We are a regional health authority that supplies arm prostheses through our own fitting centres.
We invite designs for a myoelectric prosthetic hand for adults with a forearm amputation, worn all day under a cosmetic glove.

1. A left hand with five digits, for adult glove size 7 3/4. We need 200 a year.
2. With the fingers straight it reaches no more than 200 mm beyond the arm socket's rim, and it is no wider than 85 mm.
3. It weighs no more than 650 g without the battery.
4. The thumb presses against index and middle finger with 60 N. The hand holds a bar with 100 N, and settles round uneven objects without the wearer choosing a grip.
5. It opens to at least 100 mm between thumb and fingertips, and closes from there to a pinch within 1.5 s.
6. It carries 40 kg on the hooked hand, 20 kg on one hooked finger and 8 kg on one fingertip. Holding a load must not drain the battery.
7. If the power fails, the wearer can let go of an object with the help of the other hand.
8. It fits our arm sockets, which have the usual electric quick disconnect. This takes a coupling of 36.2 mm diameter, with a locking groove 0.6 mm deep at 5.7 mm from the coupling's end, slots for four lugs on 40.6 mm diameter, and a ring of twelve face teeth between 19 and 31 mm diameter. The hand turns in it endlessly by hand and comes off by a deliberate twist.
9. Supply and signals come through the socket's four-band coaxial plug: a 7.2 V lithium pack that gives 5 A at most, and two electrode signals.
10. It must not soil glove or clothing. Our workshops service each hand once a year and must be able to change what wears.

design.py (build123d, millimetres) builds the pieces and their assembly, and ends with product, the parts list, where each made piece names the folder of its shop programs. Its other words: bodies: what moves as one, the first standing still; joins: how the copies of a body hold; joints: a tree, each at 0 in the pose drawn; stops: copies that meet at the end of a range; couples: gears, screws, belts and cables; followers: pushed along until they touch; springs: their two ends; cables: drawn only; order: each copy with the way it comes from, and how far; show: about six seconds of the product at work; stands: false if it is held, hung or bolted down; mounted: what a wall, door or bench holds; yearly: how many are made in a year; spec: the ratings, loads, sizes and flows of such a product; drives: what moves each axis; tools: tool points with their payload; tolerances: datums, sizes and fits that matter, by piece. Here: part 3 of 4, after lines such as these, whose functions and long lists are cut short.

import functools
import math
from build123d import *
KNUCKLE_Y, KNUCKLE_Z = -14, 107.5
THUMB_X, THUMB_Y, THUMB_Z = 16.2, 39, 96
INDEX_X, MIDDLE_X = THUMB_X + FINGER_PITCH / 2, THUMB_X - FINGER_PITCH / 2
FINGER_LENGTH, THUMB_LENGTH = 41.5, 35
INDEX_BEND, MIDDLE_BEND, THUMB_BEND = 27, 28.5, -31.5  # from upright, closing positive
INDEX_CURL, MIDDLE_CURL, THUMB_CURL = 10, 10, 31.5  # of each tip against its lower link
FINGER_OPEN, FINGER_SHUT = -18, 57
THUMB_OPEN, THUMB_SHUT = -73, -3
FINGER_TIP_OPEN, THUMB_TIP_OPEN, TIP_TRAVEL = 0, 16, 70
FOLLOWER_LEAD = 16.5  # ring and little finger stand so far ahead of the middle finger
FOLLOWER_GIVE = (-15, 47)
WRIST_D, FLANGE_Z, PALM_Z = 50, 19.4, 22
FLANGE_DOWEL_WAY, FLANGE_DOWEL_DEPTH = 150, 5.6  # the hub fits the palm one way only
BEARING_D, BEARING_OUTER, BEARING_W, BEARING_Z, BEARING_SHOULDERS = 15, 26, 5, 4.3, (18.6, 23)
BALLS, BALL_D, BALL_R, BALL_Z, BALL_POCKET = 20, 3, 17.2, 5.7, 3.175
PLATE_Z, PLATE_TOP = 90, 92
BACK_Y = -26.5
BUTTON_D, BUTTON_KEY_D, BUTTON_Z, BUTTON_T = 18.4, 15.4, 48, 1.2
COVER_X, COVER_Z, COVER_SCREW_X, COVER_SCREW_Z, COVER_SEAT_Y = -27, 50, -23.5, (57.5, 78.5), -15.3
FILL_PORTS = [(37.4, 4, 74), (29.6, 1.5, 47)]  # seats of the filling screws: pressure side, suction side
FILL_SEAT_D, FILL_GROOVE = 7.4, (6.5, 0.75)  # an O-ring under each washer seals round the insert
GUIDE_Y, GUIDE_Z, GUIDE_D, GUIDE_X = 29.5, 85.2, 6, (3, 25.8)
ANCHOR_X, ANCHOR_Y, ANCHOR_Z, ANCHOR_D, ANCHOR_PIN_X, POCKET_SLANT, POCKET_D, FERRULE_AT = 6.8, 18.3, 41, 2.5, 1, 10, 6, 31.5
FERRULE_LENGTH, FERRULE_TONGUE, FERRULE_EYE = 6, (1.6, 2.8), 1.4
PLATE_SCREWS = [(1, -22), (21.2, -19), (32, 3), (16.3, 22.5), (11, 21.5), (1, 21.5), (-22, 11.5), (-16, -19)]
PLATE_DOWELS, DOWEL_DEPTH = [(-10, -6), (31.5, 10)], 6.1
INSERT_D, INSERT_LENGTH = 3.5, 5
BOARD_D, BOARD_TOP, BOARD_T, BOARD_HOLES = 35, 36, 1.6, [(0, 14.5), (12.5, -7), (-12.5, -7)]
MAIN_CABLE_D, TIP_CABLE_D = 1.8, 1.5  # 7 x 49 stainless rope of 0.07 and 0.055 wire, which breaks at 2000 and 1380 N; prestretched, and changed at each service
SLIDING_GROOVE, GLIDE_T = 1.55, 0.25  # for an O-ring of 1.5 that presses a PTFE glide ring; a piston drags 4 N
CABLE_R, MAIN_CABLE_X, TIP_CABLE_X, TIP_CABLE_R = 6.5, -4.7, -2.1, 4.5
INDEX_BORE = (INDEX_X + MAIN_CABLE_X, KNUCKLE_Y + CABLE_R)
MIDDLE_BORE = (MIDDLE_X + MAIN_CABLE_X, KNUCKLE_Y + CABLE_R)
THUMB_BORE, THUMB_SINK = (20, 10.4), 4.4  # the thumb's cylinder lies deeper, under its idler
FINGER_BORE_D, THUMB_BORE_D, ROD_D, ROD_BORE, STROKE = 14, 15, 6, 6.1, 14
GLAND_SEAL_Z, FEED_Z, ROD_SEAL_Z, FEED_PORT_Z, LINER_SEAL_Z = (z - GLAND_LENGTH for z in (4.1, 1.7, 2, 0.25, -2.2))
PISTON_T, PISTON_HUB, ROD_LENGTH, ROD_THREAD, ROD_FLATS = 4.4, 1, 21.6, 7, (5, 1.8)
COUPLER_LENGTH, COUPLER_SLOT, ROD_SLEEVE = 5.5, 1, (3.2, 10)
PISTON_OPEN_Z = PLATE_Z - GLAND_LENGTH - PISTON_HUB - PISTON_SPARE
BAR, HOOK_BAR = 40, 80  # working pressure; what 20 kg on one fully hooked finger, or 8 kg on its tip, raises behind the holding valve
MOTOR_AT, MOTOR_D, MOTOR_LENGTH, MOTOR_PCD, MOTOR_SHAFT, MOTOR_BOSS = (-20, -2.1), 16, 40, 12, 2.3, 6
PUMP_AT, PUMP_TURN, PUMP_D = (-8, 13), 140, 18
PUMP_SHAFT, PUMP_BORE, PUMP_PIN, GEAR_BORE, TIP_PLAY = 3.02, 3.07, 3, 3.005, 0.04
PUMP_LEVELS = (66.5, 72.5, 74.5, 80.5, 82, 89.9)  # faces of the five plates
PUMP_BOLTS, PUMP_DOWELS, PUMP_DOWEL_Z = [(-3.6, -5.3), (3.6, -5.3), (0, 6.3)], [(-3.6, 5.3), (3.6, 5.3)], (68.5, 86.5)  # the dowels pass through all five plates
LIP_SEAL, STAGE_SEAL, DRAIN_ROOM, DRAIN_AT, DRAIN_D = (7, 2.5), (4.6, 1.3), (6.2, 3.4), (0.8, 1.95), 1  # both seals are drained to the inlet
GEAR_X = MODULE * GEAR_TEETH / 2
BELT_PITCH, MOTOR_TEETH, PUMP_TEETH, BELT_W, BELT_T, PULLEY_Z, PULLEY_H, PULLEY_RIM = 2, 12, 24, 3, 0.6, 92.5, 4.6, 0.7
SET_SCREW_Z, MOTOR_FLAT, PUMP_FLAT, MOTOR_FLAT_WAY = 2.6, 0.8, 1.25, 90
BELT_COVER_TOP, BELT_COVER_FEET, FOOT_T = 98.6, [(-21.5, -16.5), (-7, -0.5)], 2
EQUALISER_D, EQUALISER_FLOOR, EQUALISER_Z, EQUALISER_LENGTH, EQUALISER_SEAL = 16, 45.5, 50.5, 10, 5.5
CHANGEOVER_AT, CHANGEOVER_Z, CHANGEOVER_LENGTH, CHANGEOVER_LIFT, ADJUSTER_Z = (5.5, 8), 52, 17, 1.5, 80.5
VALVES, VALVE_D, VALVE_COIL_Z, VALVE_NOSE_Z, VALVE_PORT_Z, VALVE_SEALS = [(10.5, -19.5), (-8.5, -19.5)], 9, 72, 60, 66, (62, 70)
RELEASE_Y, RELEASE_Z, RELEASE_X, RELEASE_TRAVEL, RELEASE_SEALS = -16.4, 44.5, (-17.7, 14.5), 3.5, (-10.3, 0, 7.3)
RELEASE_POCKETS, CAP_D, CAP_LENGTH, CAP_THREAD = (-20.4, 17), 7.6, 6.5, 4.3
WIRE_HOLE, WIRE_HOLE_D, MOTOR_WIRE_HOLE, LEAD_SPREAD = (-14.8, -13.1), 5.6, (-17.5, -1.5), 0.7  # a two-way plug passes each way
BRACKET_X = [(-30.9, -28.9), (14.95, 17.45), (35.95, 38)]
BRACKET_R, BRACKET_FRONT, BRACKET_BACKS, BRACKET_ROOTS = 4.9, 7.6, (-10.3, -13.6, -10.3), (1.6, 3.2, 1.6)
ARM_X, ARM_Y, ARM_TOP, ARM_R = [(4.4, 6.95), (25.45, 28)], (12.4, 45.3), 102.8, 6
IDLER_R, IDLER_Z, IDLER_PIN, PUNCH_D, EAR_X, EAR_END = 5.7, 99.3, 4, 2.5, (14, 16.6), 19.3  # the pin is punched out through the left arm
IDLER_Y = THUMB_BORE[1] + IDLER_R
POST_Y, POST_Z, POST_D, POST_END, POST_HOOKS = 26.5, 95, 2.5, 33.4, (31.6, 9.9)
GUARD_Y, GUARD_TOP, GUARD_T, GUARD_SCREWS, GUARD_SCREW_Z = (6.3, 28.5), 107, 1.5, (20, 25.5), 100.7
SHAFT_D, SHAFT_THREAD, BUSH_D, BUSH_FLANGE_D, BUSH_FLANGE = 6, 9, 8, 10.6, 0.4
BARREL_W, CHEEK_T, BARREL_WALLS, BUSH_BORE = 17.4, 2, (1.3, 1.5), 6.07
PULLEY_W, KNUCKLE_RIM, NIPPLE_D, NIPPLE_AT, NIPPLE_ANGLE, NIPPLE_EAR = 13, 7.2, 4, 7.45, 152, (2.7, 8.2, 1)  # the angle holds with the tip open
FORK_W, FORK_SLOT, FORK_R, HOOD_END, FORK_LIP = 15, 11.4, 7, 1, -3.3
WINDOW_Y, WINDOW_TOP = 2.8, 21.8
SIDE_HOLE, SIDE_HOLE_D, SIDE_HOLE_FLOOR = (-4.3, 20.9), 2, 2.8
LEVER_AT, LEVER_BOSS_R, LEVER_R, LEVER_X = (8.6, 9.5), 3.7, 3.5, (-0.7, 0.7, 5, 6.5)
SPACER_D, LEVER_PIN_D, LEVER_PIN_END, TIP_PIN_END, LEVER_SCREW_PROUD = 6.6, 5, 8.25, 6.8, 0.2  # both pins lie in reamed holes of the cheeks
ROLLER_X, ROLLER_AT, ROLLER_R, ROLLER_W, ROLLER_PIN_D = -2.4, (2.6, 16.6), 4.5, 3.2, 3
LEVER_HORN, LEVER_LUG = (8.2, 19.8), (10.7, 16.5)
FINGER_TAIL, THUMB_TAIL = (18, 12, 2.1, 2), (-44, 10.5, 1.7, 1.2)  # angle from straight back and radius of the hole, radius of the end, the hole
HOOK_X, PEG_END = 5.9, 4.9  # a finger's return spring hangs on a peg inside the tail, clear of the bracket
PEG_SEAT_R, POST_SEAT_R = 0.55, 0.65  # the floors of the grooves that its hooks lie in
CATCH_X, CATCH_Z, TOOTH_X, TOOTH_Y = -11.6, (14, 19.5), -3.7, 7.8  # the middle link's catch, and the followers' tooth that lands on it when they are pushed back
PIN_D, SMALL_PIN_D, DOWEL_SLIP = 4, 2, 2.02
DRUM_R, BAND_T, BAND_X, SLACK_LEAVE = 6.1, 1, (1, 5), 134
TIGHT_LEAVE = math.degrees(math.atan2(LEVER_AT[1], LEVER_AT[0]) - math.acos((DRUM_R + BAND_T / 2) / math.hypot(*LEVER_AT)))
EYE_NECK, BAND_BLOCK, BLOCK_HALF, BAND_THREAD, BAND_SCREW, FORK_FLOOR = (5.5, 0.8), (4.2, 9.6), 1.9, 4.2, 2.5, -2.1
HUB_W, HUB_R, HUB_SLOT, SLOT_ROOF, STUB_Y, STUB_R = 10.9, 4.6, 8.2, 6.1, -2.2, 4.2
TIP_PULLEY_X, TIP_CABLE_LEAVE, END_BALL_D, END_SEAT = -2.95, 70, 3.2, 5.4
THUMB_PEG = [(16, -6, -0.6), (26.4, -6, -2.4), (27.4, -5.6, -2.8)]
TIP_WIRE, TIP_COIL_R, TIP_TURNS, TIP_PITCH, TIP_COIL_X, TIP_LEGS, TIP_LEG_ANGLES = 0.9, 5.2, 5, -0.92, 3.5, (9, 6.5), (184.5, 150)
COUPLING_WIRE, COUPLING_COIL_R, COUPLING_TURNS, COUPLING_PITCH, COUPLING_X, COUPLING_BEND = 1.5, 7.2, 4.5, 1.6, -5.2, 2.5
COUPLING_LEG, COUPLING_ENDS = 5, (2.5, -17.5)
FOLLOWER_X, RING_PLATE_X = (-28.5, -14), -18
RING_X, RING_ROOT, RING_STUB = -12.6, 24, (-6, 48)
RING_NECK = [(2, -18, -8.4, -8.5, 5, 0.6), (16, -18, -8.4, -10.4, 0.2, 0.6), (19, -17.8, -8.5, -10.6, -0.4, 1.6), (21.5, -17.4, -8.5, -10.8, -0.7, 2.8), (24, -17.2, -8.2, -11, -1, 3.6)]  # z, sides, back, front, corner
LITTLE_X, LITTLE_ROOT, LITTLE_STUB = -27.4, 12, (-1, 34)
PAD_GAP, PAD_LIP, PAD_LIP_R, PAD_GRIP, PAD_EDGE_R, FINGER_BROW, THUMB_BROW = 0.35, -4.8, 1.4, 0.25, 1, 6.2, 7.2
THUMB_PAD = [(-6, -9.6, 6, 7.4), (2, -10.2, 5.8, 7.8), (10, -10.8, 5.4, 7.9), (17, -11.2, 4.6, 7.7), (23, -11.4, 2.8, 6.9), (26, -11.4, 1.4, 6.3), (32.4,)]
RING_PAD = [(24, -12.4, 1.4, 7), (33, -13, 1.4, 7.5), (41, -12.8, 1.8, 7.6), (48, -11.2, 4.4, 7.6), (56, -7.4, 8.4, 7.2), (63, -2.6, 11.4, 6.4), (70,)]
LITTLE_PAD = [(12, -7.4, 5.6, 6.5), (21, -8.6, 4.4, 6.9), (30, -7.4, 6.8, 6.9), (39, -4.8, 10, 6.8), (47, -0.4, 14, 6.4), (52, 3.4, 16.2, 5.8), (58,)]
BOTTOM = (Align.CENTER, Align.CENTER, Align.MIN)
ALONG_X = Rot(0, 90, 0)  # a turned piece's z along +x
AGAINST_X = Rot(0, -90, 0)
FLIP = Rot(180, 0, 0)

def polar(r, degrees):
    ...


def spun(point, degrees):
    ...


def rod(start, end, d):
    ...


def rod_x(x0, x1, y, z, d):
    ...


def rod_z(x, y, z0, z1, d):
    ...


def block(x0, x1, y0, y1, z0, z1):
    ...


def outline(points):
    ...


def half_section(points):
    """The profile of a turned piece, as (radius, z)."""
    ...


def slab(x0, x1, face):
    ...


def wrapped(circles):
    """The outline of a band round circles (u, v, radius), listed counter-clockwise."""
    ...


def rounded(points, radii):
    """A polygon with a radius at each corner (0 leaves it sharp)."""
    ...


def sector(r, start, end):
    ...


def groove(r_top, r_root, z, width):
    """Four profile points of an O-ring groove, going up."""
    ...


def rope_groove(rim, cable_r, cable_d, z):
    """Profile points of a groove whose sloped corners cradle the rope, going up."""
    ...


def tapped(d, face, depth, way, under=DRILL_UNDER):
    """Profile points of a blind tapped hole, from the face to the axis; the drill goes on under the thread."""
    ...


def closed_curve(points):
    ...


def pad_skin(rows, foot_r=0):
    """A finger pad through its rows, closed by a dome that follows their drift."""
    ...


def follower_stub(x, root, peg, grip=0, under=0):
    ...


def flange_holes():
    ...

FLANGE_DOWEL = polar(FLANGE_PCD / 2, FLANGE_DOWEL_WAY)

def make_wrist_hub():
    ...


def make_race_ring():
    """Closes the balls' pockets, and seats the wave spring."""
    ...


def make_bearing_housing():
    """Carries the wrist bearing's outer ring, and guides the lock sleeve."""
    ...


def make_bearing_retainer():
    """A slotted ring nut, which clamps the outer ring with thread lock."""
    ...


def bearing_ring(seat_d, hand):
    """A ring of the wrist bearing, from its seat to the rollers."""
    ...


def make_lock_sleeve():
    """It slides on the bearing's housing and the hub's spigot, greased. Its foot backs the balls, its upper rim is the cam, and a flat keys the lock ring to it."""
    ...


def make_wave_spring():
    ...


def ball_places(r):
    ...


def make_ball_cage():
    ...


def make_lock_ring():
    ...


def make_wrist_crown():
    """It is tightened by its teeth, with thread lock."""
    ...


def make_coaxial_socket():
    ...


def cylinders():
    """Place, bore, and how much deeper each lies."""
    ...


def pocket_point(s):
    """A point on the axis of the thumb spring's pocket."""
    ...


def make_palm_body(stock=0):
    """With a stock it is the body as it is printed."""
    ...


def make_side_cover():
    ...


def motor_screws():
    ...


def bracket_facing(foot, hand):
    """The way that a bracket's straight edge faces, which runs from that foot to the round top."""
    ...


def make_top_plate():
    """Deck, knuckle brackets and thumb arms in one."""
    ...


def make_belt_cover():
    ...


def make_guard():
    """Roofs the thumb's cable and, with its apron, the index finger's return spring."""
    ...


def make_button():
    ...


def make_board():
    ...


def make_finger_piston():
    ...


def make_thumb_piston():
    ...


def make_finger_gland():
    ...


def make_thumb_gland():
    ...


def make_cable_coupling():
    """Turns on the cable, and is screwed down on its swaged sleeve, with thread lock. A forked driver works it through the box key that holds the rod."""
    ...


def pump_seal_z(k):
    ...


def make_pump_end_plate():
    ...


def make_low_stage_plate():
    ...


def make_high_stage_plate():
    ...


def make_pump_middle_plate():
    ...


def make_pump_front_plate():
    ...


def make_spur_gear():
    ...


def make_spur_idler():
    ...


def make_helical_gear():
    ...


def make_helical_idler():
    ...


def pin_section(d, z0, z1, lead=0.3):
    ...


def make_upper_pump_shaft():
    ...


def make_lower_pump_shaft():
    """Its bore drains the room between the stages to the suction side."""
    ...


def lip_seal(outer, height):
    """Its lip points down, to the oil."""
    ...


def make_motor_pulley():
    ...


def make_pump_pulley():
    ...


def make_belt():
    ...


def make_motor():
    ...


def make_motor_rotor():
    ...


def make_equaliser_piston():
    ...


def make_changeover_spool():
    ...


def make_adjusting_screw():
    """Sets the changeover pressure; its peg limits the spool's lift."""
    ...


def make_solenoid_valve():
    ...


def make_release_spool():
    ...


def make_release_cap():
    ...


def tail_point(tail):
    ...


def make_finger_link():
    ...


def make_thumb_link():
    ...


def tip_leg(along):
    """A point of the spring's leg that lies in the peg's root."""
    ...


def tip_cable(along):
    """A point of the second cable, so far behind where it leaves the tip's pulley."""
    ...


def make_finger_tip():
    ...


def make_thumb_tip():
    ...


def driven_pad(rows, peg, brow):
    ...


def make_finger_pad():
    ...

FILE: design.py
def make_thumb_pad():
    return driven_pad(THUMB_PAD, THUMB_PEG, THUMB_BROW)


def follower_pad(rows, peg):
    with BuildPart() as pad:
        add(pad_skin(rows, PAD_EDGE_R))
        add(follower_stub(0, rows[0][0], peg, PAD_GRIP, 1), mode=Mode.SUBTRACT)
    return pad.part


def make_ring_pad():
    return follower_pad(RING_PAD, RING_STUB)


def make_little_pad():
    return follower_pad(LITTLE_PAD, LITTLE_STUB)


def coupling_leave():
    """The angle, in the middle link's frame, at which the coupling spring's long leg leaves its coil."""
    return math.degrees(math.atan2(SIDE_HOLE[1], SIDE_HOLE[0]) + math.acos(COUPLING_COIL_R / math.hypot(*SIDE_HOLE)))


def coupling_short_end():
    return spun((COUPLING_COIL_R, COUPLING_LEG), coupling_leave() + 360 * COUPLING_TURNS)


def make_follower_frame():
    """Ring and little finger on one hub."""
    x0, x1 = FOLLOWER_X
    leg = spun(coupling_short_end(), FOLLOWER_LEAD)
    with BuildPart() as frame:
        add(rod_x(x0, x1, 0, 0, 12))
        add(slab(RING_PLATE_X, x1, wrapped([(0, 0, 8.8), (*leg, 2.4)])))
        neck = Solid.make_loft([Pos(0, 0, z) * rounded([(a, c), (b, c), (b, d), (a, d)], [r] * 4).outer_wire() for z, a, b, c, d, r in RING_NECK], ruled=True)
        web = outline([(0, 6), (TOOTH_Y, CATCH_Z[0]), (TOOTH_Y, CATCH_Z[1] + 1.5), (-4, RING_ROOT - 0.5), (-4, 6)])  # it carries the tooth
        face = [spun((WINDOW_Y, z), FOLLOWER_LEAD + FOLLOWER_GIVE[0]) for z in (CATCH_Z[0], CATCH_Z[1] + 1.5)]
        add(slab(x1, TOOTH_X, outline([face[0], (TOOTH_Y, CATCH_Z[0]), (TOOTH_Y, CATCH_Z[1] + 1.5), face[1]])))
        add(neck.fuse(slab(RING_PLATE_X + 1, x1 + 5, web)) - rod_x(x1, 0, 0, 0, 2 * COUPLING_COIL_R + 4.6))
        waist = [(1, x0 - 2.1, x0 + 11, 5.9), (4.5, x0 - 1.5, x0 + 9, 5.3), (8, x0 - 0.1, x0 + 7.6, 4.9), (LITTLE_ROOT, LITTLE_X - 4.4, LITTLE_X + 5, 5.3)]
        add(Solid.make_loft([Pos(0, 0, z) * rounded([(a, -t), (b, -t), (b, t), (a, t)], [2] * 4).outer_wire() for z, a, b, t in waist], ruled=True) - block(-40, x0, -9, 9, -9, 8))
        landing = Rot(0, 0, bracket_facing(BRACKET_FRONT, 1) + MIDDLE_BEND + FOLLOWER_LEAD + FOLLOWER_GIVE[1])  # a flat that lands on the bracket's edge
        add(slab(-40, x0, landing * outline([(-9, -20), (BRACKET_R, -20), (BRACKET_R, 0), (-9, 0)])), mode=Mode.SUBTRACT)
        add([follower_stub(RING_X, RING_ROOT, RING_STUB), follower_stub(LITTLE_X, LITTLE_ROOT, LITTLE_STUB)])
        add([rod_x(x0 - 1, 0, 0, 0, BUSH_D + 0.2), rod_x(RING_PLATE_X - 1, x1 + 1, *leg, COUPLING_WIRE + 0.3)], mode=Mode.SUBTRACT)
    return frame.part


def make_coupling_bush():
    """The followers' journal and the coupling spring's arbor, which stays clear of the spring when that is wound up. It lies free on the shaft; z is the hand's x."""
    link, shoulder, end, bore = MIDDLE_X - BARREL_W / 2 - BUSH_FLANGE - 0.05, FOLLOWER_X[1] + 0.1, BRACKET_X[0][1] + 0.15, SHAFT_D / 2 + 0.05
    journal, arbor = BUSH_D / 2, round(COUPLING_COIL_R * (1 + FOLLOWER_GIVE[0] / 360 / COUPLING_TURNS) - COUPLING_WIRE / 2 - 0.2, 1)
    with BuildPart() as bush:
        revolve(half_section([(bore, end), (journal - 0.3, end), (journal, end + 0.3), (journal, shoulder), (arbor - 0.4, shoulder), (arbor, shoulder + 0.4), (arbor, link), (bore, link)]), Axis.Z)
    return bush.part


def coil_point(r, angle, x):
    return Vector(x, *polar(r, angle))


def wire_along(edges, d):
    path = Wire(edges)
    return Solid.sweep(Face(Wire.make_circle(d / 2, Plane(path @ 0, z_dir=path % 0))), path, transition=Transition.TRANSFORMED)


def coil(r, start, turns, x0, pitch):
    """A helix about x; negative turns run clockwise."""
    count = round(abs(turns) * 12)
    points = [coil_point(r, start + 360 * turns * k / count, x0 + pitch * abs(turns) * k / count) for k in range(count + 1)]
    tangents = [Vector(0, *polar(2 * math.pi * r * turns / count, start + 360 * t + 90)) for t in (0, turns)]
    return Edge.make_spline(points, tangents, parameters=list(range(count + 1)), scale=False)


def make_coupling_spring():
    """In the middle link's frame, with the hand's x."""
    turns = coil(COUPLING_COIL_R, coupling_leave(), COUPLING_TURNS, COUPLING_X, -COUPLING_PITCH)

    def leg(root, way, length, end_x):
        corner, side = root + way * length, Vector(math.copysign(1, end_x - root.X), 0, 0)
        a, b = corner - way * COUPLING_BEND, corner + side * COUPLING_BEND
        return [Edge.make_line(root, a), Edge.make_tangent_arc(a, way, b), Edge.make_line(b, Vector(end_x, corner.Y, corner.Z))]

    reach = math.sqrt(math.hypot(*SIDE_HOLE) ** 2 - COUPLING_COIL_R ** 2)
    with BuildPart() as spring:
        add(wire_along([*leg(turns @ 0, -(turns % 0), reach, COUPLING_ENDS[0])[::-1], turns, *leg(turns @ 1, turns % 1, COUPLING_LEG, COUPLING_ENDS[1])], COUPLING_WIRE))
    return spring.part


def tip_wrap(curl):
    """The degrees of the tip spring's coil."""
    return 360 * TIP_TURNS + TIP_LEG_ANGLES[0] + curl - TIP_LEG_ANGLES[1]


def tip_spring_end(curl):
    return Vector(TIP_COIL_X + TIP_PITCH * tip_wrap(curl) / 360, *spun((TIP_COIL_R, TIP_LEGS[0]), TIP_LEG_ANGLES[0] + curl))


def tip_spring(curl):
    """In the upper link's frame: one leg lies on the shank's back wall, the other goes into the peg."""
    turns = coil(TIP_COIL_R, TIP_LEG_ANGLES[1], tip_wrap(curl) / 360, TIP_COIL_X, TIP_PITCH)
    with BuildPart() as spring:
        add(wire_along([Edge.make_line(tip_leg(TIP_LEGS[1]), turns @ 0), turns, Edge.make_line(turns @ 1, tip_spring_end(curl))], TIP_WIRE))
    return spring.part


def make_finger_tip_spring():
    return tip_spring(INDEX_CURL)


def make_thumb_tip_spring():
    return tip_spring(THUMB_CURL)


NIPPLE_X = (-PULLEY_W / 2, LEVER_X[0] - 0.1)
NIPPLE_LEAD = math.degrees(math.acos(CABLE_R / NIPPLE_AT))  # from the nipple to where a rope meets its groove
ROPES = ((MAIN_CABLE_X, MAIN_CABLE_D), (TIP_CABLE_X, TIP_CABLE_D))


def pulley_section(rim, stock=0):
    """The stock is ground off the bore and the drum."""
    half, bore, drum = PULLEY_W / 2, BUSH_D / 2 - stock, DRUM_R + stock
    return [(bore + 0.3, -half), (rim, -half), *(p for x, d in ROPES for p in rope_groove(rim, CABLE_R, d, x)), (rim, NIPPLE_X[1]), (DRUM_R - 0.2, NIPPLE_X[1]), (DRUM_R - 0.2, NIPPLE_X[1] + 0.9),
            (drum, NIPPLE_X[1] + 0.9), (drum, half), (bore + 0.3, half), (bore, half - 0.3), (bore, 0.3 - half)]


def make_knuckle_pulley():
    """Two cable grooves and the brake drum, hardened; z is the link's x. The nipple lies in a notch on +y, behind an ear that takes the main cable's pull."""
    with BuildPart() as pulley:
        revolve(half_section(pulley_section(10)), Axis.Z)
        extrude(wrapped([(0, 0, KNUCKLE_RIM), NIPPLE_EAR]), PULLEY_W, both=True, mode=Mode.INTERSECT)
        with BuildSketch(Plane.XY.offset(NIPPLE_X[0])):
            with Locations((0, NIPPLE_AT + 2)):
                SlotCenterToCenter(4, NIPPLE_D + 0.06, rotation=90)
        extrude(amount=NIPPLE_X[1] - NIPPLE_X[0], mode=Mode.SUBTRACT)
    return pulley.part


def nipple_holes():
    """Level, way and size of each rope's hole; the ropes leave toward their grooves, and so pull the nipple into its notch."""
    return [(x, polar(1, angle), d + 0.1) for (x, d), angle in zip(ROPES, (-NIPPLE_LEAD, 180 + NIPPLE_LEAD))]


def make_cable_nipple():
    """Both ropes of a digit are splayed and silver-soldered in it."""
    with BuildPart() as nipple:
        revolve(pin_section(NIPPLE_D, NIPPLE_X[0] + 0.05, NIPPLE_X[1] - 0.05, 0.1), Axis.Z)
        add([rod((-3 * u, -3 * v, z), (3 * u, 3 * v, z), d) for z, (u, v), d in nipple_holes()], mode=Mode.SUBTRACT)
    return nipple.part


def make_knuckle_bush():
    """Runs right through a link, pressed in one cheek and borne by the other. The pulley turns on it, so the band's pull stays in the link; 37 MPa at the rated loads."""
    bore, seat, journal, end = BUSH_BORE / 2, BUSH_D / 2 + 0.015, BUSH_D / 2 - 0.025, 0.05 - BARREL_W - BUSH_FLANGE
    with BuildPart() as bush:
        revolve(half_section([(bore, end), (journal - 0.15, end), (journal, end + 0.15), (journal, -CHEEK_T - 0.1), (seat, 0.1 - CHEEK_T), (seat, 0), (BUSH_FLANGE_D / 2, 0), (BUSH_FLANGE_D / 2, BUSH_FLANGE),
                              (bore, BUSH_FLANGE)]), Axis.Z)
    return bush.part


def make_thrust_washer():
    """Lies on the bush's far end, as its second flange."""
    with BuildPart() as washer:
        Cylinder(BUSH_FLANGE_D / 2, BUSH_FLANGE, align=BOTTOM)
        Hole(BUSH_D / 2)
    return washer.part


def make_spring_peg():
    """z is the link's x."""
    r, outer = FINGER_TAIL[3] / 2 + 0.01, BARREL_W / 2 - 0.05
    with BuildPart() as peg:
        revolve(half_section([(0, PEG_END), (r - 0.15, PEG_END), (r, PEG_END + 0.15), *groove(r, PEG_SEAT_R, HOOK_X, 0.7), (r, outer), (0, outer)]), Axis.Z)
    return peg.part


def tapped_shaft(d, length, thread, depth):
    """A pivot that is tapped at both ends, or right through if depth is None."""
    r, t, half = d / 2, thread / 2, length / 2
    inside = [*tapped(thread, half, depth, -1), *tapped(thread, -half, depth, 1)[::-1]] if depth else [(t, half), (t, -half)]
    with BuildPart() as shaft:
        revolve(half_section([(r - 0.25, -half), (r, 0.25 - half), (r, half - 0.25), (r - 0.25, half), *inside]), Axis.Z)
    return shaft.part


SHAFT_X = (BRACKET_X[0][0] + 0.05, BRACKET_X[2][1] - 0.05)


def make_knuckle_shaft():
    return tapped_shaft(SHAFT_D, SHAFT_X[1] - SHAFT_X[0], 4, SHAFT_THREAD)


def make_thumb_shaft():
    return tapped_shaft(SHAFT_D, ARM_X[1][0] - ARM_X[0][1] - 0.05, 4, None)


def pivot_pin(d, end, thread):
    """Tapped right through. A countersunk screw locks in each end, and the rim of its head keeps the pin in the link."""
    r, t, mouth = d / 2, thread / 2, pin_mouth(d) / 2
    with BuildPart() as pin:
        revolve(half_section([(r - 0.1, -end), (r, 0.1 - end), (r, end - 0.1), (r - 0.1, end), (mouth, end), (t, end - mouth + t), (t, mouth - t - end), (mouth, -end)]), Axis.Z)
    return pin.part


def pin_mouth(d):
    return {PIN_D: 3.7, LEVER_PIN_D: 4.6}[d]


def make_tip_pin():
    return pivot_pin(PIN_D, TIP_PIN_END, 2.5)


def make_lever_pin():
    return pivot_pin(LEVER_PIN_D, LEVER_PIN_END, 3)


def make_lever_spacer():
    """Keeps the lever to one side. It turns on the pin, greased: in the last part of the thumb's travel the main cable runs under it, as under a roller."""
    with BuildPart() as spacer:
        add(rod_z(0, 0, CHEEK_T + 0.15 - BARREL_W / 2, LEVER_X[0] - 0.05, SPACER_D))
        Hole(LEVER_PIN_D / 2 + 0.05)
    return spacer.part


def sheave_rim(cable_r, cable_d):
    return cable_r + 0.4 * cable_d


def sheave(cable_r, cable_d, width, bore, hub_r=0, hub_ends=(None, None)):
    """A cable pulley with its groove at z = 0, and hubs that reach to those ends."""
    rim, half = sheave_rim(cable_r, cable_d), width / 2
    low, high = ([(hub_r, side), (hub_r, end), (bore / 2, end)] if end else [(bore / 2, side)] for side, end in zip((-half, half), hub_ends))
    with BuildPart() as part:
        revolve(half_section([*low[::-1], (rim, -half), *rope_groove(rim, cable_r, cable_d, 0), (rim, half), *high]), Axis.Z)
    return part.part


def make_tip_pulley():
    return sheave(TIP_CABLE_R, TIP_CABLE_D, 2.2, PIN_D + 0.07, 4.2, (None, HUB_SLOT / 2 - 0.2 - TIP_PULLEY_X))


def make_lever_roller():
    return sheave(ROLLER_R, TIP_CABLE_D, ROLLER_W, ROLLER_PIN_D + 0.1)


def make_thumb_idler():
    return sheave(IDLER_R, MAIN_CABLE_D, 3, IDLER_PIN + 0.07, 3, (EAR_X[1] + 0.15 - THUMB_BORE[0], ARM_X[1][0] - 0.15 - THUMB_BORE[0]))


def make_roller_pin():
    head, x1, r = ROLLER_X - ROLLER_W / 2 - 0.1, LEVER_X[2], ROLLER_PIN_D / 2 + 0.012
    with BuildPart() as pin:
        revolve(half_section([(0, head - 0.6), (r + 0.7, head - 0.6), (r + 0.7, head), (r, head), (r, x1 - 0.5), (r - 0.3, x1), (0, x1)]), Axis.Z)
    return pin.part


def on_band(leave, along, out=0):
    """A point by the straight end of the band that leaves the drum at that angle, and heads for the lever."""
    return spun((DRUM_R + BAND_T / 2 + out, along if leave < 0 else -along), leave)


def slack_axis(along):
    return sum(BAND_X) / 2, *on_band(SLACK_LEAVE, along)


def lever_outlines():
    """Seen from the side: the plate with its horn, the body that carries screw and roller, and the fork's outer cheek."""
    pivot, roller, (near, far) = (*LEVER_AT, LEVER_R), (*ROLLER_AT, ROLLER_PIN_D / 2 + 1), LEVER_LUG
    corner = lambda along, out: (*on_band(SLACK_LEAVE, along, out), 0.8)
    root, inner, outer = corner(near + 0.8, -0.7), corner(far - 0.8, -0.7), corner(far - 0.8, 2)
    return wrapped([pivot, (*LEVER_HORN, 0.8), roller]), wrapped([root, inner, outer, roller]), wrapped([pivot, inner, root])


def fork_floor(along, out=0):
    return on_band(SLACK_LEAVE, along, FORK_FLOOR + out)


def make_lever():
    """A load on the fingertip swings it by the roller, and it draws the brake band tight. The band's eye lies in its fork, on the same pin."""
    x0, *tops = LEVER_X
    with BuildPart() as lever:
        for top, face in zip(tops, lever_outlines()):
            add(slab(x0, top, face))
        add(slab(BAND_X[0] - 0.1, BAND_X[1] + 0.1, outline([fork_floor(*p) for p in ((0, 0), (25, 0), (25, -10), (0, -10))])), mode=Mode.SUBTRACT)
        add([rod_x(-2, 8, *LEVER_AT, LEVER_PIN_D + 0.07), rod_x(-2, 8, *ROLLER_AT, ROLLER_PIN_D), rod(slack_axis(LEVER_LUG[0] - 1), slack_axis(LEVER_LUG[1] + 1), BAND_SCREW + 0.2)], mode=Mode.SUBTRACT)
    return lever.part


def make_brake_band():
    """A thin C with an eye at its tight end and a tapped block at its slack end."""
    t, (start, end), neck = BAND_T / 2, BAND_BLOCK, (*on_band(TIGHT_LEAVE, EYE_NECK[0]), EYE_NECK[1])
    with BuildPart() as band:
        with BuildSketch(Plane.YZ.offset(BAND_X[0])):
            add(sector(DRUM_R + BAND_T, SLACK_LEAVE, 360 + TIGHT_LEAVE))
            add([wrapped([(*on_band(TIGHT_LEAVE, 0), t), neck]), wrapped([neck, (*LEVER_AT, LEVER_R)])])
            add(outline([on_band(SLACK_LEAVE, *p) for p in ((0, t), (0, -t), (start, -BLOCK_HALF), (end, -BLOCK_HALF), (end, BLOCK_HALF), (start, BLOCK_HALF))]))
            Circle(DRUM_R, mode=Mode.SUBTRACT)
            with Locations(LEVER_AT):
                Circle(LEVER_PIN_D / 2 + 0.035, mode=Mode.SUBTRACT)
        extrude(amount=BAND_X[1] - BAND_X[0])
        hole = Solid.revolve(half_section([(0, 0), *tapped(BAND_SCREW, 0, BAND_THREAD, 1, under=0.7)]), 360, Axis.Z)
        add(Plane(slack_axis(end), z_dir=Vector(slack_axis(0)) - Vector(slack_axis(1))) * hole, mode=Mode.SUBTRACT)
    return band.part


def make_spring_post():
    r = POST_D / 2
    grooves = [p for x in sorted(POST_HOOKS) for p in groove(r, POST_SEAT_R, x, 1)]
    with BuildPart() as post:
        revolve(half_section([(0, ARM_X[0][0]), (r - 0.35, ARM_X[0][0]), (r, ARM_X[0][0] + 0.7), *grooves, (r, POST_END - 0.3), (r - 0.3, POST_END), (0, POST_END)]), Axis.Z)
    return post.part


def make_cord_guide():
    r, (x0, x1) = GUIDE_D / 2 + 0.02, GUIDE_X
    with BuildPart() as guide:
        revolve(half_section([(2, x0), (r - 0.4, x0), (r, x0 + 0.4), (r, x1 - 0.2), (r - 0.2, x1), (2, x1)]), Axis.Z)
    return guide.part


def make_cord_ferrule():
    """The thumb's return cord is soldered into it, and the spring's hook goes round its tongue. It slides in the pocket."""
    r, (width, height) = POCKET_D / 2 - 0.15, FERRULE_TONGUE
    with BuildPart() as ferrule:
        revolve(half_section([(0, 0), (r - 0.4, 0), (r, 0.4), (r, FERRULE_LENGTH - 0.4), (r - 0.4, FERRULE_LENGTH), (0.5, FERRULE_LENGTH), (0.5, height), (0, height - 0.2)]), Axis.Z)
        add([block(x, x + 3, -3, 3, 0, height) for x in (width / 2, -width / 2 - 3)], mode=Mode.SUBTRACT)
        add(rod_x(-3, 3, 0, FERRULE_EYE, 1.2), mode=Mode.SUBTRACT)
    return ferrule.part


# ---------------------------------------------------------------- the digits' frames, and the coil springs
def digit_frame(x, y, z, bend, turned=0):
    return Pos(x, y, z) * Rot(0, 0, turned) * Rot(-bend, 0, 0)


DIGITS = [digit_frame(INDEX_X, KNUCKLE_Y, KNUCKLE_Z, INDEX_BEND), digit_frame(MIDDLE_X, KNUCKLE_Y, KNUCKLE_Z, MIDDLE_BEND), digit_frame(THUMB_X, THUMB_Y, THUMB_Z, THUMB_BEND, 180)]
LENGTHS, CURLS = (FINGER_LENGTH, FINGER_LENGTH, THUMB_LENGTH), (INDEX_CURL, MIDDLE_CURL, THUMB_CURL)
TIPS = [frame * Pos(0, 0, length) * Rot(-curl, 0, 0) for frame, length, curl in zip(DIGITS, LENGTHS, CURLS)]


def placed(frame, *point):
    return tuple(round(v, 3) for v in (frame * Pos(*point)).position)


def return_ends(k, bend):
    """Where a finger's return spring is hooked: on the tail's peg and on the post."""
    return placed(digit_frame((INDEX_X, MIDDLE_X)[k], KNUCKLE_Y, KNUCKLE_Z, bend), HOOK_X, *tail_point(FINGER_TAIL)), (POST_HOOKS[k], POST_Y, POST_Z)


def hook_ends(k, bend):
    """The insides of its hooks, which bear on the far sides of peg and post."""
    peg, post = map(Vector, return_ends(k, bend))
    way = (post - peg).normalized()
    return [placed(Pos(), *end) for end in (peg - way * PEG_SEAT_R, post + way * POST_SEAT_R)]


RETURN_ENDS = [hook_ends(0, INDEX_BEND), hook_ends(1, MIDDLE_BEND)]

# All three cylinders share one pressure, so the return springs set the order of closing. A finger's gives 32 N mm open and 80 shut, the thumb's 37 open and 83 in the pinch,
# or 105 with its cord's friction: at 1.4 bar the fingers lie on their stops with straight tips as the thumb's pad meets theirs. The clutches slip from 107 to 240 N mm.
# The changeover opens at 10 bar and is fully open at 12, where both stages ask 71 % of the torque that ends a grip.
SPRINGS = {  # outer diameter, wire, fitted length, free length, coils; a hooked spring is measured inside its hooks
    "return": (5, 0.6, round(math.dist(*RETURN_ENDS[0]), 1), 33, 42),
    "thumb": (5.6, 0.65, ANCHOR_D / 2 + FERRULE_AT + FERRULE_EYE, 21.5, 19),
    "equaliser": (9.6, 0.8, EQUALISER_Z + EQUALISER_LENGTH - 2 - EQUALISER_FLOOR, 24, 5),
    "changeover": (4.2, 0.6, ADJUSTER_Z - CHANGEOVER_Z - CHANGEOVER_LENGTH, 17, 10),
}
RETURN_TENSION = 3  # newtons of initial tension in a finger's return spring, whose long hook on the peg keeps its coils off the link's tail


def coil_spring(outer, wire, length, *_):
    with BuildPart() as spring:
        Cylinder(outer / 2, length, align=BOTTOM)
        Cylinder(outer / 2 - wire, length, align=BOTTOM, mode=Mode.SUBTRACT)
    return spring.part


def make_return_spring():
    return coil_spring(*SPRINGS["return"])


def make_thumb_spring():
    return coil_spring(*SPRINGS["thumb"])


def make_equaliser_spring():
    return coil_spring(*SPRINGS["equaliser"])


def make_changeover_spring():
    return coil_spring(*SPRINGS["changeover"])


# ---------------------------------------------------------------- standard parts
def shank(d, length):
    return [(0, -length), (d * 0.38, -length), (d / 2, d * 0.12 - length)]


def six_lobe(across, z):
    return Face(closed_curve([Vector(*polar(across / (2 if k % 2 else 2.8), 30 * k), z) for k in range(12)]))


def hexagon(flats, z):
    return outline([(*polar(flats / math.sqrt(3), 60 * k), z) for k in range(6)])


@functools.cache
def countersunk_screw(d, length):
    """ISO 14581, six-lobe; z = 0 is the face that it sinks into."""
    head, drive = {2: (3.8, 1.75), 2.5: (4.7, 2.4), 3: (5.5, 2.8), 4: (8.4, 3.95)}[d]
    rim = 0.1 if d == 4 else 0.2
    with BuildPart() as screw:
        revolve(half_section([*shank(d, length), (d / 2, -rim - (head - d) / 2), (head / 2, -rim), (head / 2, 0), (0, 0)]), Axis.Z)
        extrude(six_lobe(drive, 0), d * 0.36, dir=(0, 0, -1), mode=Mode.SUBTRACT)
    return screw.part


@functools.cache
def button_screw(d, length, lobed=False):
    """ISO 7380, with a hexagon or a six-lobe socket."""
    head, height, key = {2.5: (4.7, 1.4, 1.5), 3: (5.7, 1.65, 2), 4: (7.6, 2.2, 2.5)}[d]
    with BuildPart() as screw:
        with BuildSketch(Plane.XZ):
            with BuildLine():
                Polyline((key * 0.65, height), (0, height), *shank(d, length), (d / 2, 0), (head / 2, 0), (head / 2, height * 0.15))
                RadiusArc((head / 2, height * 0.15), (key * 0.65, height), -head * 0.55)
            make_face()
        revolve(axis=Axis.Z)
        extrude(six_lobe(1.2 * key, height) if lobed else hexagon(key, height), height * 0.65, dir=(0, 0, -1), mode=Mode.SUBTRACT)
    return screw.part


@functools.cache
def cap_screw(d, length):
    """ISO 4762."""
    head, key = {1.6: (3, 1.5), 2: (3.8, 1.5), 2.5: (4.5, 2)}[d]
    with BuildPart() as screw:
        revolve(half_section([*shank(d, length), (d / 2, 0), (head / 2, 0), (head / 2, d * 0.9), (head / 2 - d * 0.08, d), (0, d)]), Axis.Z)
        extrude(hexagon(key, d), d * 0.55, dir=(0, 0, -1), mode=Mode.SUBTRACT)
    return screw.part


@functools.cache
def set_screw(d, length):
    """ISO 4026; z = 0 is its top."""
    with BuildPart() as screw:
        revolve(half_section([*shank(d, length), (d / 2, 0), (0, 0)]), Axis.Z)
        extrude(hexagon(0.45 * d, 0), length * 0.39, dir=(0, 0, -1), mode=Mode.SUBTRACT)
    return screw.part


@functools.cache
def tapping_screw(length):
    with BuildPart() as screw:
        revolve(half_section([(0, -length), (0.2, -length), (1.1, 1.76 - length), (1.1, 0), (2.1, 0), (2.1, 1), (1.4, 1.8), (0, 1.8)]), Axis.Z)
        extrude(six_lobe(1.75, 1.8), 0.9, dir=(0, 0, -1), mode=Mode.SUBTRACT)
    return screw.part


@functools.cache
def ring(bore, outer, z0, z1):
    """A plain ring or tube: washers, inserts, glide rings, the spring pin."""
    with BuildPart() as part:
        revolve(half_section([(bore / 2, z0), (outer / 2, z0), (outer / 2, z1), (bore / 2, z1)]), Axis.Z)
    return part.part


def glide_ring(bore):
    return ring(bore, bore + 2 * GLIDE_T, -0.95, 0.95)


@functools.cache
def o_ring(bore, cord):
    with BuildPart() as part:
        Torus((bore + cord) / 2, cord / 2)
    return part.part


@functools.cache
def dowel(d, length):
    with BuildPart() as part:
        revolve(pin_section(d, 0, length, d / 10), Axis.Z)
    return part.part


@functools.cache
def ball(d):
    with BuildPart() as part:
        Sphere(d / 2)
    return part.part


def lead_places():
    """Of the valves' four leads, side by side."""
    return [(x * LEAD_SPREAD, y * LEAD_SPREAD) for x in (-1, 1) for y in (-1, 1)]


def make_grommet():
    """It is slit to each hole, goes on after the plugs have passed, and seals round the leads."""
    r = WIRE_HOLE_D / 2
    with BuildPart() as grommet:
        revolve(half_section([(0, -2), (r, -2), (r, 0), (r + 0.6, 0), (r + 0.6, 0.5), (r + 0.2, 0.9), (0, 0.9)]), Axis.Z)
        add([rod_z(*at, -2, 1, 0.8) for at in lead_places()], mode=Mode.SUBTRACT)
    return grommet.part


# ---------------------------------------------------------------- places
def piston_drop(bend, opened, curl, tip_opened):
    return round(math.radians((bend - opened) * CABLE_R + (curl - tip_opened) * TIP_CABLE_R), 2)


BENDS, OPENS, SHUTS = (INDEX_BEND, MIDDLE_BEND, THUMB_BEND), (FINGER_OPEN, FINGER_OPEN, THUMB_OPEN), (FINGER_SHUT, FINGER_SHUT, THUMB_SHUT)
TIP_OPENS = (FINGER_TIP_OPEN, FINGER_TIP_OPEN, THUMB_TIP_OPEN)
DROPS = [piston_drop(*row) for row in zip(BENDS, OPENS, CURLS, TIP_OPENS)]
PISTONS = [Pos(*at, PISTON_OPEN_Z - sink - drop) for (at, _, sink), drop in zip(cylinders(), DROPS)]
COUPLERS = [place * Pos(0, 0, ROD_LENGTH) for place in PISTONS]
GLANDS = [Pos(*at, PLATE_Z - sink) for at, _, sink in cylinders()]  # for their seals
NIPPLE_ANGLES = [NIPPLE_ANGLE - (curl - opened) * TIP_CABLE_R / CABLE_R for curl, opened in zip(CURLS, TIP_OPENS)]
PULLEYS = [frame * Rot(angle, 0, 0) * ALONG_X for frame, angle in zip(DIGITS, NIPPLE_ANGLES)]
ROTOR = Pos(*MOTOR_AT) * Rot(0, 0, MOTOR_FLAT_WAY)
PUMP = Pos(*PUMP_AT) * Rot(0, 0, PUMP_TURN)
RELEASE = Pos(0, RELEASE_Y, RELEASE_Z)
COUPLING = digit_frame(0, KNUCKLE_Y, KNUCKLE_Z, MIDDLE_BEND)
FOLLOWERS = COUPLING * Rot(-FOLLOWER_LEAD, 0, 0)
POCKET = Pos(*pocket_point(0)) * Rot(-POCKET_SLANT, 0, 0)
BOARD = Pos(0, 0, BOARD_TOP) * FLIP
END_BALL_AT = END_SEAT + 0.85
OUTWARD = {1: ALONG_X, -1: AGAINST_X}


def aimed(start, end, skip):
    way = (Vector(end) - Vector(start)).normalized()
    return Plane(Vector(start) + way * skip, z_dir=way).location


if __name__ == "__main__":
    half, hands = BARREL_W / 2, (1, -1)
    finger_link, finger_tip, finger_pad, finger_tip_spring = make_finger_link(), make_finger_tip(), make_finger_pad(), make_finger_tip_spring()
    finger_piston, finger_gland, coupling, valve, cap = make_finger_piston(), make_finger_gland(), make_cable_coupling(), make_solenoid_valve(), make_release_cap()
    pulley, bush, tip_pin, lever_pin, tip_pulley = make_knuckle_pulley(), make_knuckle_bush(), make_tip_pin(), make_lever_pin(), make_tip_pulley()
    lever, roller, roller_pin, band, spacer, nipple = make_lever(), make_lever_roller(), make_roller_pin(), make_brake_band(), make_lever_spacer(), make_cable_nipple()
    insert, return_spring, washer, peg = ring(2.5, INSERT_D, -INSERT_LENGTH, 0), make_return_spring(), make_thrust_washer(), make_spring_peg()
    assembly = Compound(children=[
        Pos() * make_race_ring(),  # Race ring-1
        Pos() * make_ball_cage(),  # Ball cage-1
        Pos() * make_lock_ring(),  # Lock ring-1
        *[Pos(*at, BALL_Z) * ball(BALL_D) for at in ball_places(BALL_R)],  # Wrist ball
        Pos() * make_bearing_housing(),  # Bearing housing-1
        Pos() * make_bearing_retainer(),  # Bearing retainer-1
        Pos(0, 0, BEARING_Z) * bearing_ring(BEARING_OUTER, -1),  # Wrist bearing outer ring-1
        Pos(0, 0, BEARING_Z) * bearing_ring(BEARING_D, 1),  # Wrist bearing inner ring-1
        Pos() * make_wrist_hub(),  # Wrist hub-1
        Pos() * make_lock_sleeve(),  # Lock sleeve-1
        Pos() * make_wave_spring(),  # Wave spring-1
        Pos() * make_wrist_crown(),  # Wrist crown-1
        Pos() * make_coaxial_socket(),  # Coaxial socket-1
        *[Pos(*at, FLANGE_Z) * FLIP * cap_screw(2.5, 8) for at in flange_holes()],  # Flange screw
        Pos(*FLANGE_DOWEL, PALM_Z + FLANGE_DOWEL_DEPTH) * FLIP * dowel(SMALL_PIN_D, 8),  # Flange dowel-1
        Pos() * make_palm_body(),  # Palm body-1
        *[Pos(*at, PLATE_Z) * insert for at in PLATE_SCREWS],  # Insert
        *[Pos(*at, PALM_Z) * FLIP * insert for at in flange_holes()],  # Insert
        *[Pos(*at) * ALONG_X * ring(3, 4, -INSERT_LENGTH, 0) for at in FILL_PORTS],  # Filling insert
        *[Pos(x - FILL_GROOVE[1] / 2, y, z) * ALONG_X * o_ring(4, 1) for x, y, z in FILL_PORTS],  # Filling seal
        Pos(*CHANGEOVER_AT, PLATE_Z) * ring(6, 7, -6, 0),  # Adjuster insert-1
        *[Pos(*at) * ALONG_X * ring(3.2, 7, 0, 0.5) for at in FILL_PORTS],  # Sealing washer
        *[Pos(x + 0.5, y, z) * ALONG_X * button_screw(3, 4, lobed=True) for x, y, z in FILL_PORTS],  # Filling screw
        Pos() * make_side_cover(),  # Side cover-1
        *[Pos(COVER_SCREW_X, COVER_SEAT_Y - 1.2, z) * Rot(90, 0, 0) * tapping_screw(5) for z in COVER_SCREW_Z],  # Cover screw
        Pos(0, BACK_Y + BUTTON_T, BUTTON_Z) * Rot(90, 0, 0) * make_button(),  # Power button-1
        BOARD * make_board(),  # Controller board-1
        *[Pos(*at, BOARD_TOP - BOARD_T) * FLIP * tapping_screw(6.5) for at in BOARD_HOLES],  # Board screw
        Pos() * make_top_plate(),  # Top plate-1
        *[Pos(*at, PLATE_TOP) * countersunk_screw(2.5, 8) for at in PLATE_SCREWS],  # Plate screw
        *[Pos(*at, PLATE_Z - DOWEL_DEPTH) * dowel(SMALL_PIN_D, 8) for at in PLATE_DOWELS],  # Plate dowel
        Pos(*WIRE_HOLE, PLATE_TOP) * make_grommet(),  # Grommet-1
        Pos(*MOTOR_AT, PLATE_Z) * make_motor(),  # Motor-1
        ROTOR * Pos(0, 0, PLATE_Z) * make_motor_rotor(),  # Motor rotor-1
        *[Pos(*at, PLATE_TOP) * countersunk_screw(2, 5) for at in motor_screws()],  # Motor screw
        ROTOR * Pos(0, 0, PULLEY_Z) * make_motor_pulley(),  # Motor pulley-1
        ROTOR * Pos(MOTOR_FLAT + 2, 0, PULLEY_Z + SET_SCREW_Z) * ALONG_X * set_screw(1.6, 2),  # Motor set screw-1
        PUMP * Pos(GEAR_X, 0, PULLEY_Z) * make_pump_pulley(),  # Pump pulley-1
        PUMP * Pos(GEAR_X + PUMP_FLAT + 4, 0, PULLEY_Z + SET_SCREW_Z) * ALONG_X * set_screw(2, 4),  # Pump set screw-1
        Pos(0, 0, PULLEY_Z + (PULLEY_H - BELT_W) / 2) * make_belt(),  # Belt-1
        Pos() * make_belt_cover(),  # Belt cover-1
        *[Pos(*at, PLATE_TOP + FOOT_T) * button_screw(2.5, 4) for at in BELT_COVER_FEET],  # Belt cover screw
        PUMP * make_pump_end_plate(),  # Pump end plate-1
        PUMP * make_low_stage_plate(),  # Low stage plate-1
        PUMP * make_pump_middle_plate(),  # Pump middle plate-1
        PUMP * make_high_stage_plate(),  # High stage plate-1
        PUMP * make_pump_front_plate(),  # Pump front plate-1
        PUMP * Pos(GEAR_X, 0, pump_seal_z(3)) * make_spur_gear(),  # Spur gear-1
        PUMP * Pos(-GEAR_X, 0, pump_seal_z(3)) * make_spur_idler(),  # Spur idler-1
        PUMP * Pos(GEAR_X, 0, pump_seal_z(1)) * make_helical_gear(),  # Helical gear-1
        PUMP * Pos(-GEAR_X, 0, pump_seal_z(1)) * make_helical_idler(),  # Helical idler-1
        PUMP * Pos(GEAR_X, 0) * make_upper_pump_shaft(),  # Upper pump shaft-1
        PUMP * Pos(GEAR_X, 0) * make_lower_pump_shaft(),  # Lower pump shaft-1
        PUMP * Pos(-GEAR_X, 0, PUMP_LEVELS[4] - 14) * dowel(PUMP_PIN, 16),  # Pump idler pin-1
        PUMP * Pos(-GEAR_X, 0, PUMP_LEVELS[5] - 2.4) * dowel(2, 4),  # Pump clocking pin-1
        *[PUMP * Pos(*at, PUMP_DOWEL_Z[0]) * dowel(SMALL_PIN_D, 18) for at in PUMP_DOWELS],  # Pump dowel
        *[PUMP * Pos(*at, PUMP_LEVELS[0]) * FLIP * cap_screw(1.6, 20) for at in PUMP_BOLTS],  # Pump bolt
        *[PUMP * Pos(0, 0, pump_seal_z(k)) * o_ring(16.5, 1) for k in (0, 2, 4)],  # Pump O-ring
        PUMP * Pos(GEAR_X, 0, PUMP_LEVELS[5] - LIP_SEAL[1]) * lip_seal(*LIP_SEAL),  # Shaft seal-1
        PUMP * Pos(GEAR_X, 0, PUMP_LEVELS[2]) * lip_seal(*STAGE_SEAL),  # Stage seal-1
        Pos(*PUMP_AT, EQUALISER_Z) * make_equaliser_piston(),  # Equaliser piston-1
        Pos(*PUMP_AT, EQUALISER_FLOOR) * make_equaliser_spring(),  # Equaliser spring-1
        Pos(*CHANGEOVER_AT, CHANGEOVER_Z) * make_changeover_spool(),  # Changeover spool-1
        Pos(*CHANGEOVER_AT, CHANGEOVER_Z + CHANGEOVER_LENGTH) * make_changeover_spring(),  # Changeover spring-1
        Pos(*CHANGEOVER_AT, ADJUSTER_Z) * make_adjusting_screw(),  # Adjusting screw-1
        *[Pos(*at) * valve for at in VALVES],  # Solenoid valve
        RELEASE * ALONG_X * make_release_spool(),  # Release spool-1
        *[RELEASE * Pos(x, 0) * OUTWARD[hand] * cap for x, hand in zip(RELEASE_X, (-1, 1))],  # Release cap
        *[RELEASE * Pos(x + hand * CAP_LENGTH, 0) * OUTWARD[hand] * countersunk_screw(2.5, 10) for x, hand in zip(RELEASE_X, (-1, 1))],  # Cap screw
        *[Pos(*at, z) * o_ring(3, 1) for at in VALVES for z in VALVE_SEALS],  # Valve O-ring
        Pos(*CHANGEOVER_AT, ADJUSTER_Z + 1.6) * o_ring(3, 1),  # Adjuster O-ring-1
        Pos(*CHANGEOVER_AT, CHANGEOVER_Z + 4.4) * o_ring(2.8, 1),  # Changeover O-ring-1
        *[RELEASE * Pos(x, 0) * ALONG_X * o_ring(2.8, 1) for x in RELEASE_SEALS],  # Release O-ring
        *[place * finger_piston for place in PISTONS[:2]],  # Finger piston
        PISTONS[2] * make_thumb_piston(),  # Thumb piston-1
        *[Pos(*at, PLATE_Z) * finger_gland for at in (INDEX_BORE, MIDDLE_BORE)],  # Finger gland
        Pos(*THUMB_BORE, PLATE_Z) * make_thumb_gland(),  # Thumb gland-1
        *[place * Pos(0, 0, -PISTON_T / 2) * o_ring(10.5, 1.5) for place in PISTONS[:2]],  # Finger piston seal
        *[place * Pos(0, 0, -PISTON_T / 2) * glide_ring(FINGER_BORE_D - 2 * GLIDE_T) for place in PISTONS[:2]],  # Finger glide ring
        *[place * Pos(0, 0, GLAND_SEAL_Z) * o_ring(14, 1) for place in GLANDS[:2]],  # Finger gland seal
        *[place * Pos(0, 0, LINER_SEAL_Z) * o_ring(15, 1) for place in GLANDS[:2]],  # Finger liner seal
        PISTONS[2] * Pos(0, 0, -PISTON_T / 2) * o_ring(11.5, 1.5),  # Thumb piston seal-1
        PISTONS[2] * Pos(0, 0, -PISTON_T / 2) * glide_ring(THUMB_BORE_D - 2 * GLIDE_T),  # Thumb glide ring-1
        GLANDS[2] * Pos(0, 0, GLAND_SEAL_Z) * o_ring(15, 1),  # Thumb gland seal-1
        GLANDS[2] * Pos(0, 0, LINER_SEAL_Z) * o_ring(16, 1),  # Thumb liner seal-1
        Pos(*PUMP_AT, EQUALISER_Z + EQUALISER_SEAL) * o_ring(12.5, 1.5),  # Equaliser seal-1
        Pos(*PUMP_AT, EQUALISER_Z + EQUALISER_SEAL) * glide_ring(EQUALISER_D - 2 * GLIDE_T),  # Equaliser glide ring-1
        *[place * Pos(0, 0, ROD_SEAL_Z) * o_ring(6.5, 1.5) for place in GLANDS],  # Rod seal
        *[place * Pos(0, 0, ROD_SEAL_Z) * glide_ring(ROD_D) for place in GLANDS],  # Rod glide ring
        *[place * coupling for place in COUPLERS],  # Cable coupling
        *[place * Pos(0, 0, -COUPLER_LENGTH) * FLIP * dowel(*ROD_SLEEVE) for place in COUPLERS],  # Rod sleeve
        Pos(sum(SHAFT_X) / 2, KNUCKLE_Y, KNUCKLE_Z) * ALONG_X * make_knuckle_shaft(),  # Knuckle shaft-1
        *[Pos(x, KNUCKLE_Y, KNUCKLE_Z) * OUTWARD[hand] * ring(4.3, 8, 0, 0.5) for x, hand in ((BRACKET_X[0][0], -1), (BRACKET_X[2][1], 1))],  # Shaft washer
        *[Pos(x + hand * 0.5, KNUCKLE_Y, KNUCKLE_Z) * OUTWARD[hand] * button_screw(4, 8) for x, hand in ((BRACKET_X[0][0], -1), (BRACKET_X[2][1], 1))],  # Shaft screw
        Pos(THUMB_X, THUMB_Y, THUMB_Z) * ALONG_X * make_thumb_shaft(),  # Thumb shaft-1
        *[Pos(x, THUMB_Y, THUMB_Z) * OUTWARD[hand] * countersunk_screw(4, 8) for x, hand in ((ARM_X[0][0], -1), (ARM_X[1][1], 1))],  # Thumb screw
        *[frame * finger_link for frame in DIGITS[:2]],  # Finger link
        DIGITS[2] * make_thumb_link(),  # Thumb link-1
        *[frame * finger_tip for frame in TIPS[:2]],  # Finger tip
        TIPS[2] * make_thumb_tip(),  # Thumb tip-1
        *[frame * finger_pad for frame in TIPS[:2]],  # Finger pad
        TIPS[2] * make_thumb_pad(),  # Thumb pad-1
        *[frame * finger_tip_spring for frame in TIPS[:2]],  # Finger tip spring
        TIPS[2] * make_thumb_tip_spring(),  # Thumb tip spring-1
        *[frame * Pos(half, 0) * ALONG_X * bush for frame in DIGITS],  # Knuckle bush
        *[frame * Pos(-half, 0) * AGAINST_X * washer for frame in DIGITS],  # Thrust washer
        *[frame * Pos(0, *tail_point(FINGER_TAIL)) * ALONG_X * peg for frame in DIGITS[:2]],  # Spring peg
        *[place * pulley for place in PULLEYS],  # Knuckle pulley
        *[place * Pos(0, NIPPLE_AT) * nipple for place in PULLEYS],  # Cable nipple
        *[frame * lever for frame in DIGITS],  # Lever
        *[frame * Pos(0, *LEVER_AT) * ALONG_X * lever_pin for frame in DIGITS],  # Lever pin
        *[frame * Pos(0, *LEVER_AT) * ALONG_X * spacer for frame in DIGITS],  # Lever spacer
        *[frame * Pos(hand * (half + LEVER_SCREW_PROUD), *LEVER_AT) * OUTWARD[hand] * countersunk_screw(3, 6) for frame in DIGITS for hand in hands],  # Lever screw
        *[frame * Pos(ROLLER_X, *ROLLER_AT) * ALONG_X * roller for frame in DIGITS],  # Lever roller
        *[frame * Pos(0, *ROLLER_AT) * ALONG_X * roller_pin for frame in DIGITS],  # Roller pin
        *[frame * band for frame in DIGITS],  # Brake band
        *[frame * aimed(slack_axis(0), slack_axis(1), LEVER_LUG[1]) * cap_screw(BAND_SCREW, 10) for frame in DIGITS],  # Band screw
        *[frame * ALONG_X * tip_pin for frame in TIPS],  # Tip pin
        *[frame * Pos(TIP_PULLEY_X, 0) * ALONG_X * tip_pulley for frame in TIPS],  # Tip pulley
        *[frame * Pos(*tip_cable(END_BALL_AT)) * ball(END_BALL_D) for frame in TIPS],  # Cable ball
        *[frame * Pos(hand * FORK_W / 2, 0, length) * OUTWARD[hand] * countersunk_screw(2.5, 6) for frame, length in zip(DIGITS, LENGTHS) for hand in hands],  # Pivot screw
        COUPLING * ALONG_X * make_coupling_bush(),  # Coupling bush-1
        COUPLING * make_coupling_spring(),  # Coupling spring-1
        FOLLOWERS * make_follower_frame(),  # Follower frame-1
        FOLLOWERS * Pos(RING_X, 0) * make_ring_pad(),  # Ring finger pad-1
        FOLLOWERS * Pos(LITTLE_X, 0) * make_little_pad(),  # Little finger pad-1
        Pos(0, POST_Y, POST_Z) * ALONG_X * make_spring_post(),  # Spring post-1
        *[aimed(*ends, 0) * return_spring for ends in RETURN_ENDS],  # Return spring
        Pos(EAR_X[0], IDLER_Y, IDLER_Z) * ALONG_X * dowel(IDLER_PIN, 14),  # Idler pin-1
        Pos(THUMB_BORE[0], IDLER_Y, IDLER_Z) * ALONG_X * make_thumb_idler(),  # Thumb idler-1
        Pos(0, GUIDE_Y, GUIDE_Z) * ALONG_X * make_cord_guide(),  # Cord guide-1
        Pos(ANCHOR_PIN_X + 1.5, ANCHOR_Y, ANCHOR_Z) * ALONG_X * ring(1.5, ANCHOR_D, 0, 16),  # Anchor pin-1
        POCKET * Pos(0, 0, -ANCHOR_D / 2) * make_thumb_spring(),  # Thumb spring-1
        POCKET * Pos(0, 0, FERRULE_AT) * make_cord_ferrule(),  # Cord ferrule-1
        Pos() * make_guard(),  # Guard-1
        *[Pos(ARM_X[0][0] - GUARD_T, y, GUARD_SCREW_Z) * AGAINST_X * cap_screw(2, 4) for y in GUARD_SCREWS],  # Guard screw
    ])


# ---------------------------------------------------------------- product
BLUE, PAD_BLUE, BEIGE = "#46596d plastic", "#384f66 plastic", "#c6b08a plastic"
PULLS = [round(BAR / 10 * math.pi / 4 * (d * d - ROD_D * ROD_D)) for _, d, _ in cylinders()]  # newtons in each main cable
NAMES = ("index", "middle", "thumb")


def made(name, material, finish, **more):
    return {name: {"folder": name.lower().replace(" ", "_"), "material": material, "finish": finish, **more}}

def thread(male, d, pitch, z0, z1, x=0, y=0):
    return {"male": male, "d": d, "pitch": pitch, "from": [x, y, z0], "to": [x, y, z1]}


def six_lobe_screw(d, pitch, length, head):
    return {"bought": f"ISO 14581 six-lobe countersunk screw M{d}x{length}, A4-80, thread lock", "material": "stainless steel 316", "finish": "stainless steel", "threads": [thread(True, d, pitch, -head, -length)]}


def seal(size):
    return {"bought": f"ORING {size}", "material": "rubber NBR", "finish": "black rubber"}


def glide(size):
    return {"bought": f"PTFE glide ring {size} x 1.9, for an O-ring of 1.5", "material": "PTFE", "finish": "white plastic", "flexible": True}


def steel(size):
    return {"bought": size, "finish": "stainless steel"}


def cable_end(name):
    return {"bought": f"swaged {name}", "material": "stainless steel 304", "finish": "stainless steel"}


def copies(name, first, last=None):
    return [f"{name}-{k}" for k in range(first, (last or first) + 1)]


def put(names, way=(0, 0, 1), travel=40, **more):
    return {"put": [names] if isinstance(names, str) else names, "from": list(way), "travel": travel, **more}


def first(name):
    return {"put": [name]}


def opened_over(names):
    return {"put": [names] if isinstance(names, str) else names, "in_place": "opened"}


def pull(degrees):
    """The piston travel that turns a knuckle so far."""
    return math.trunc(math.radians(degrees) * CABLE_R * 100) / 100


def direction(frame, *way):
    return [round(b - a, 4) for a, b in zip(placed(frame, 0, 0, 0), placed(frame, *way))]


UP, DOWN, RIGHT, LEFT, BACK = (0, 0, 1), (0, 0, -1), (1, 0, 0), (-1, 0, 0), (0, -1, 0)
LINK = ["Finger link-1", "Finger link-2", "Thumb link-1"]
TIP = ["Finger tip-1", "Finger tip-2", "Thumb tip-1"]
PAD = ["Finger pad-1", "Finger pad-2", "Thumb pad-1"]
TIP_SPRING = ["Finger tip spring-1", "Finger tip spring-2", "Thumb tip spring-1"]
PISTON = ["Finger piston-1", "Finger piston-2", "Thumb piston-1"]
GLAND = ["Finger gland-1", "Finger gland-2", "Thumb gland-1"]
PISTON_SEAL = ["Finger piston seal-1", "Finger piston seal-2", "Thumb piston seal-1"]
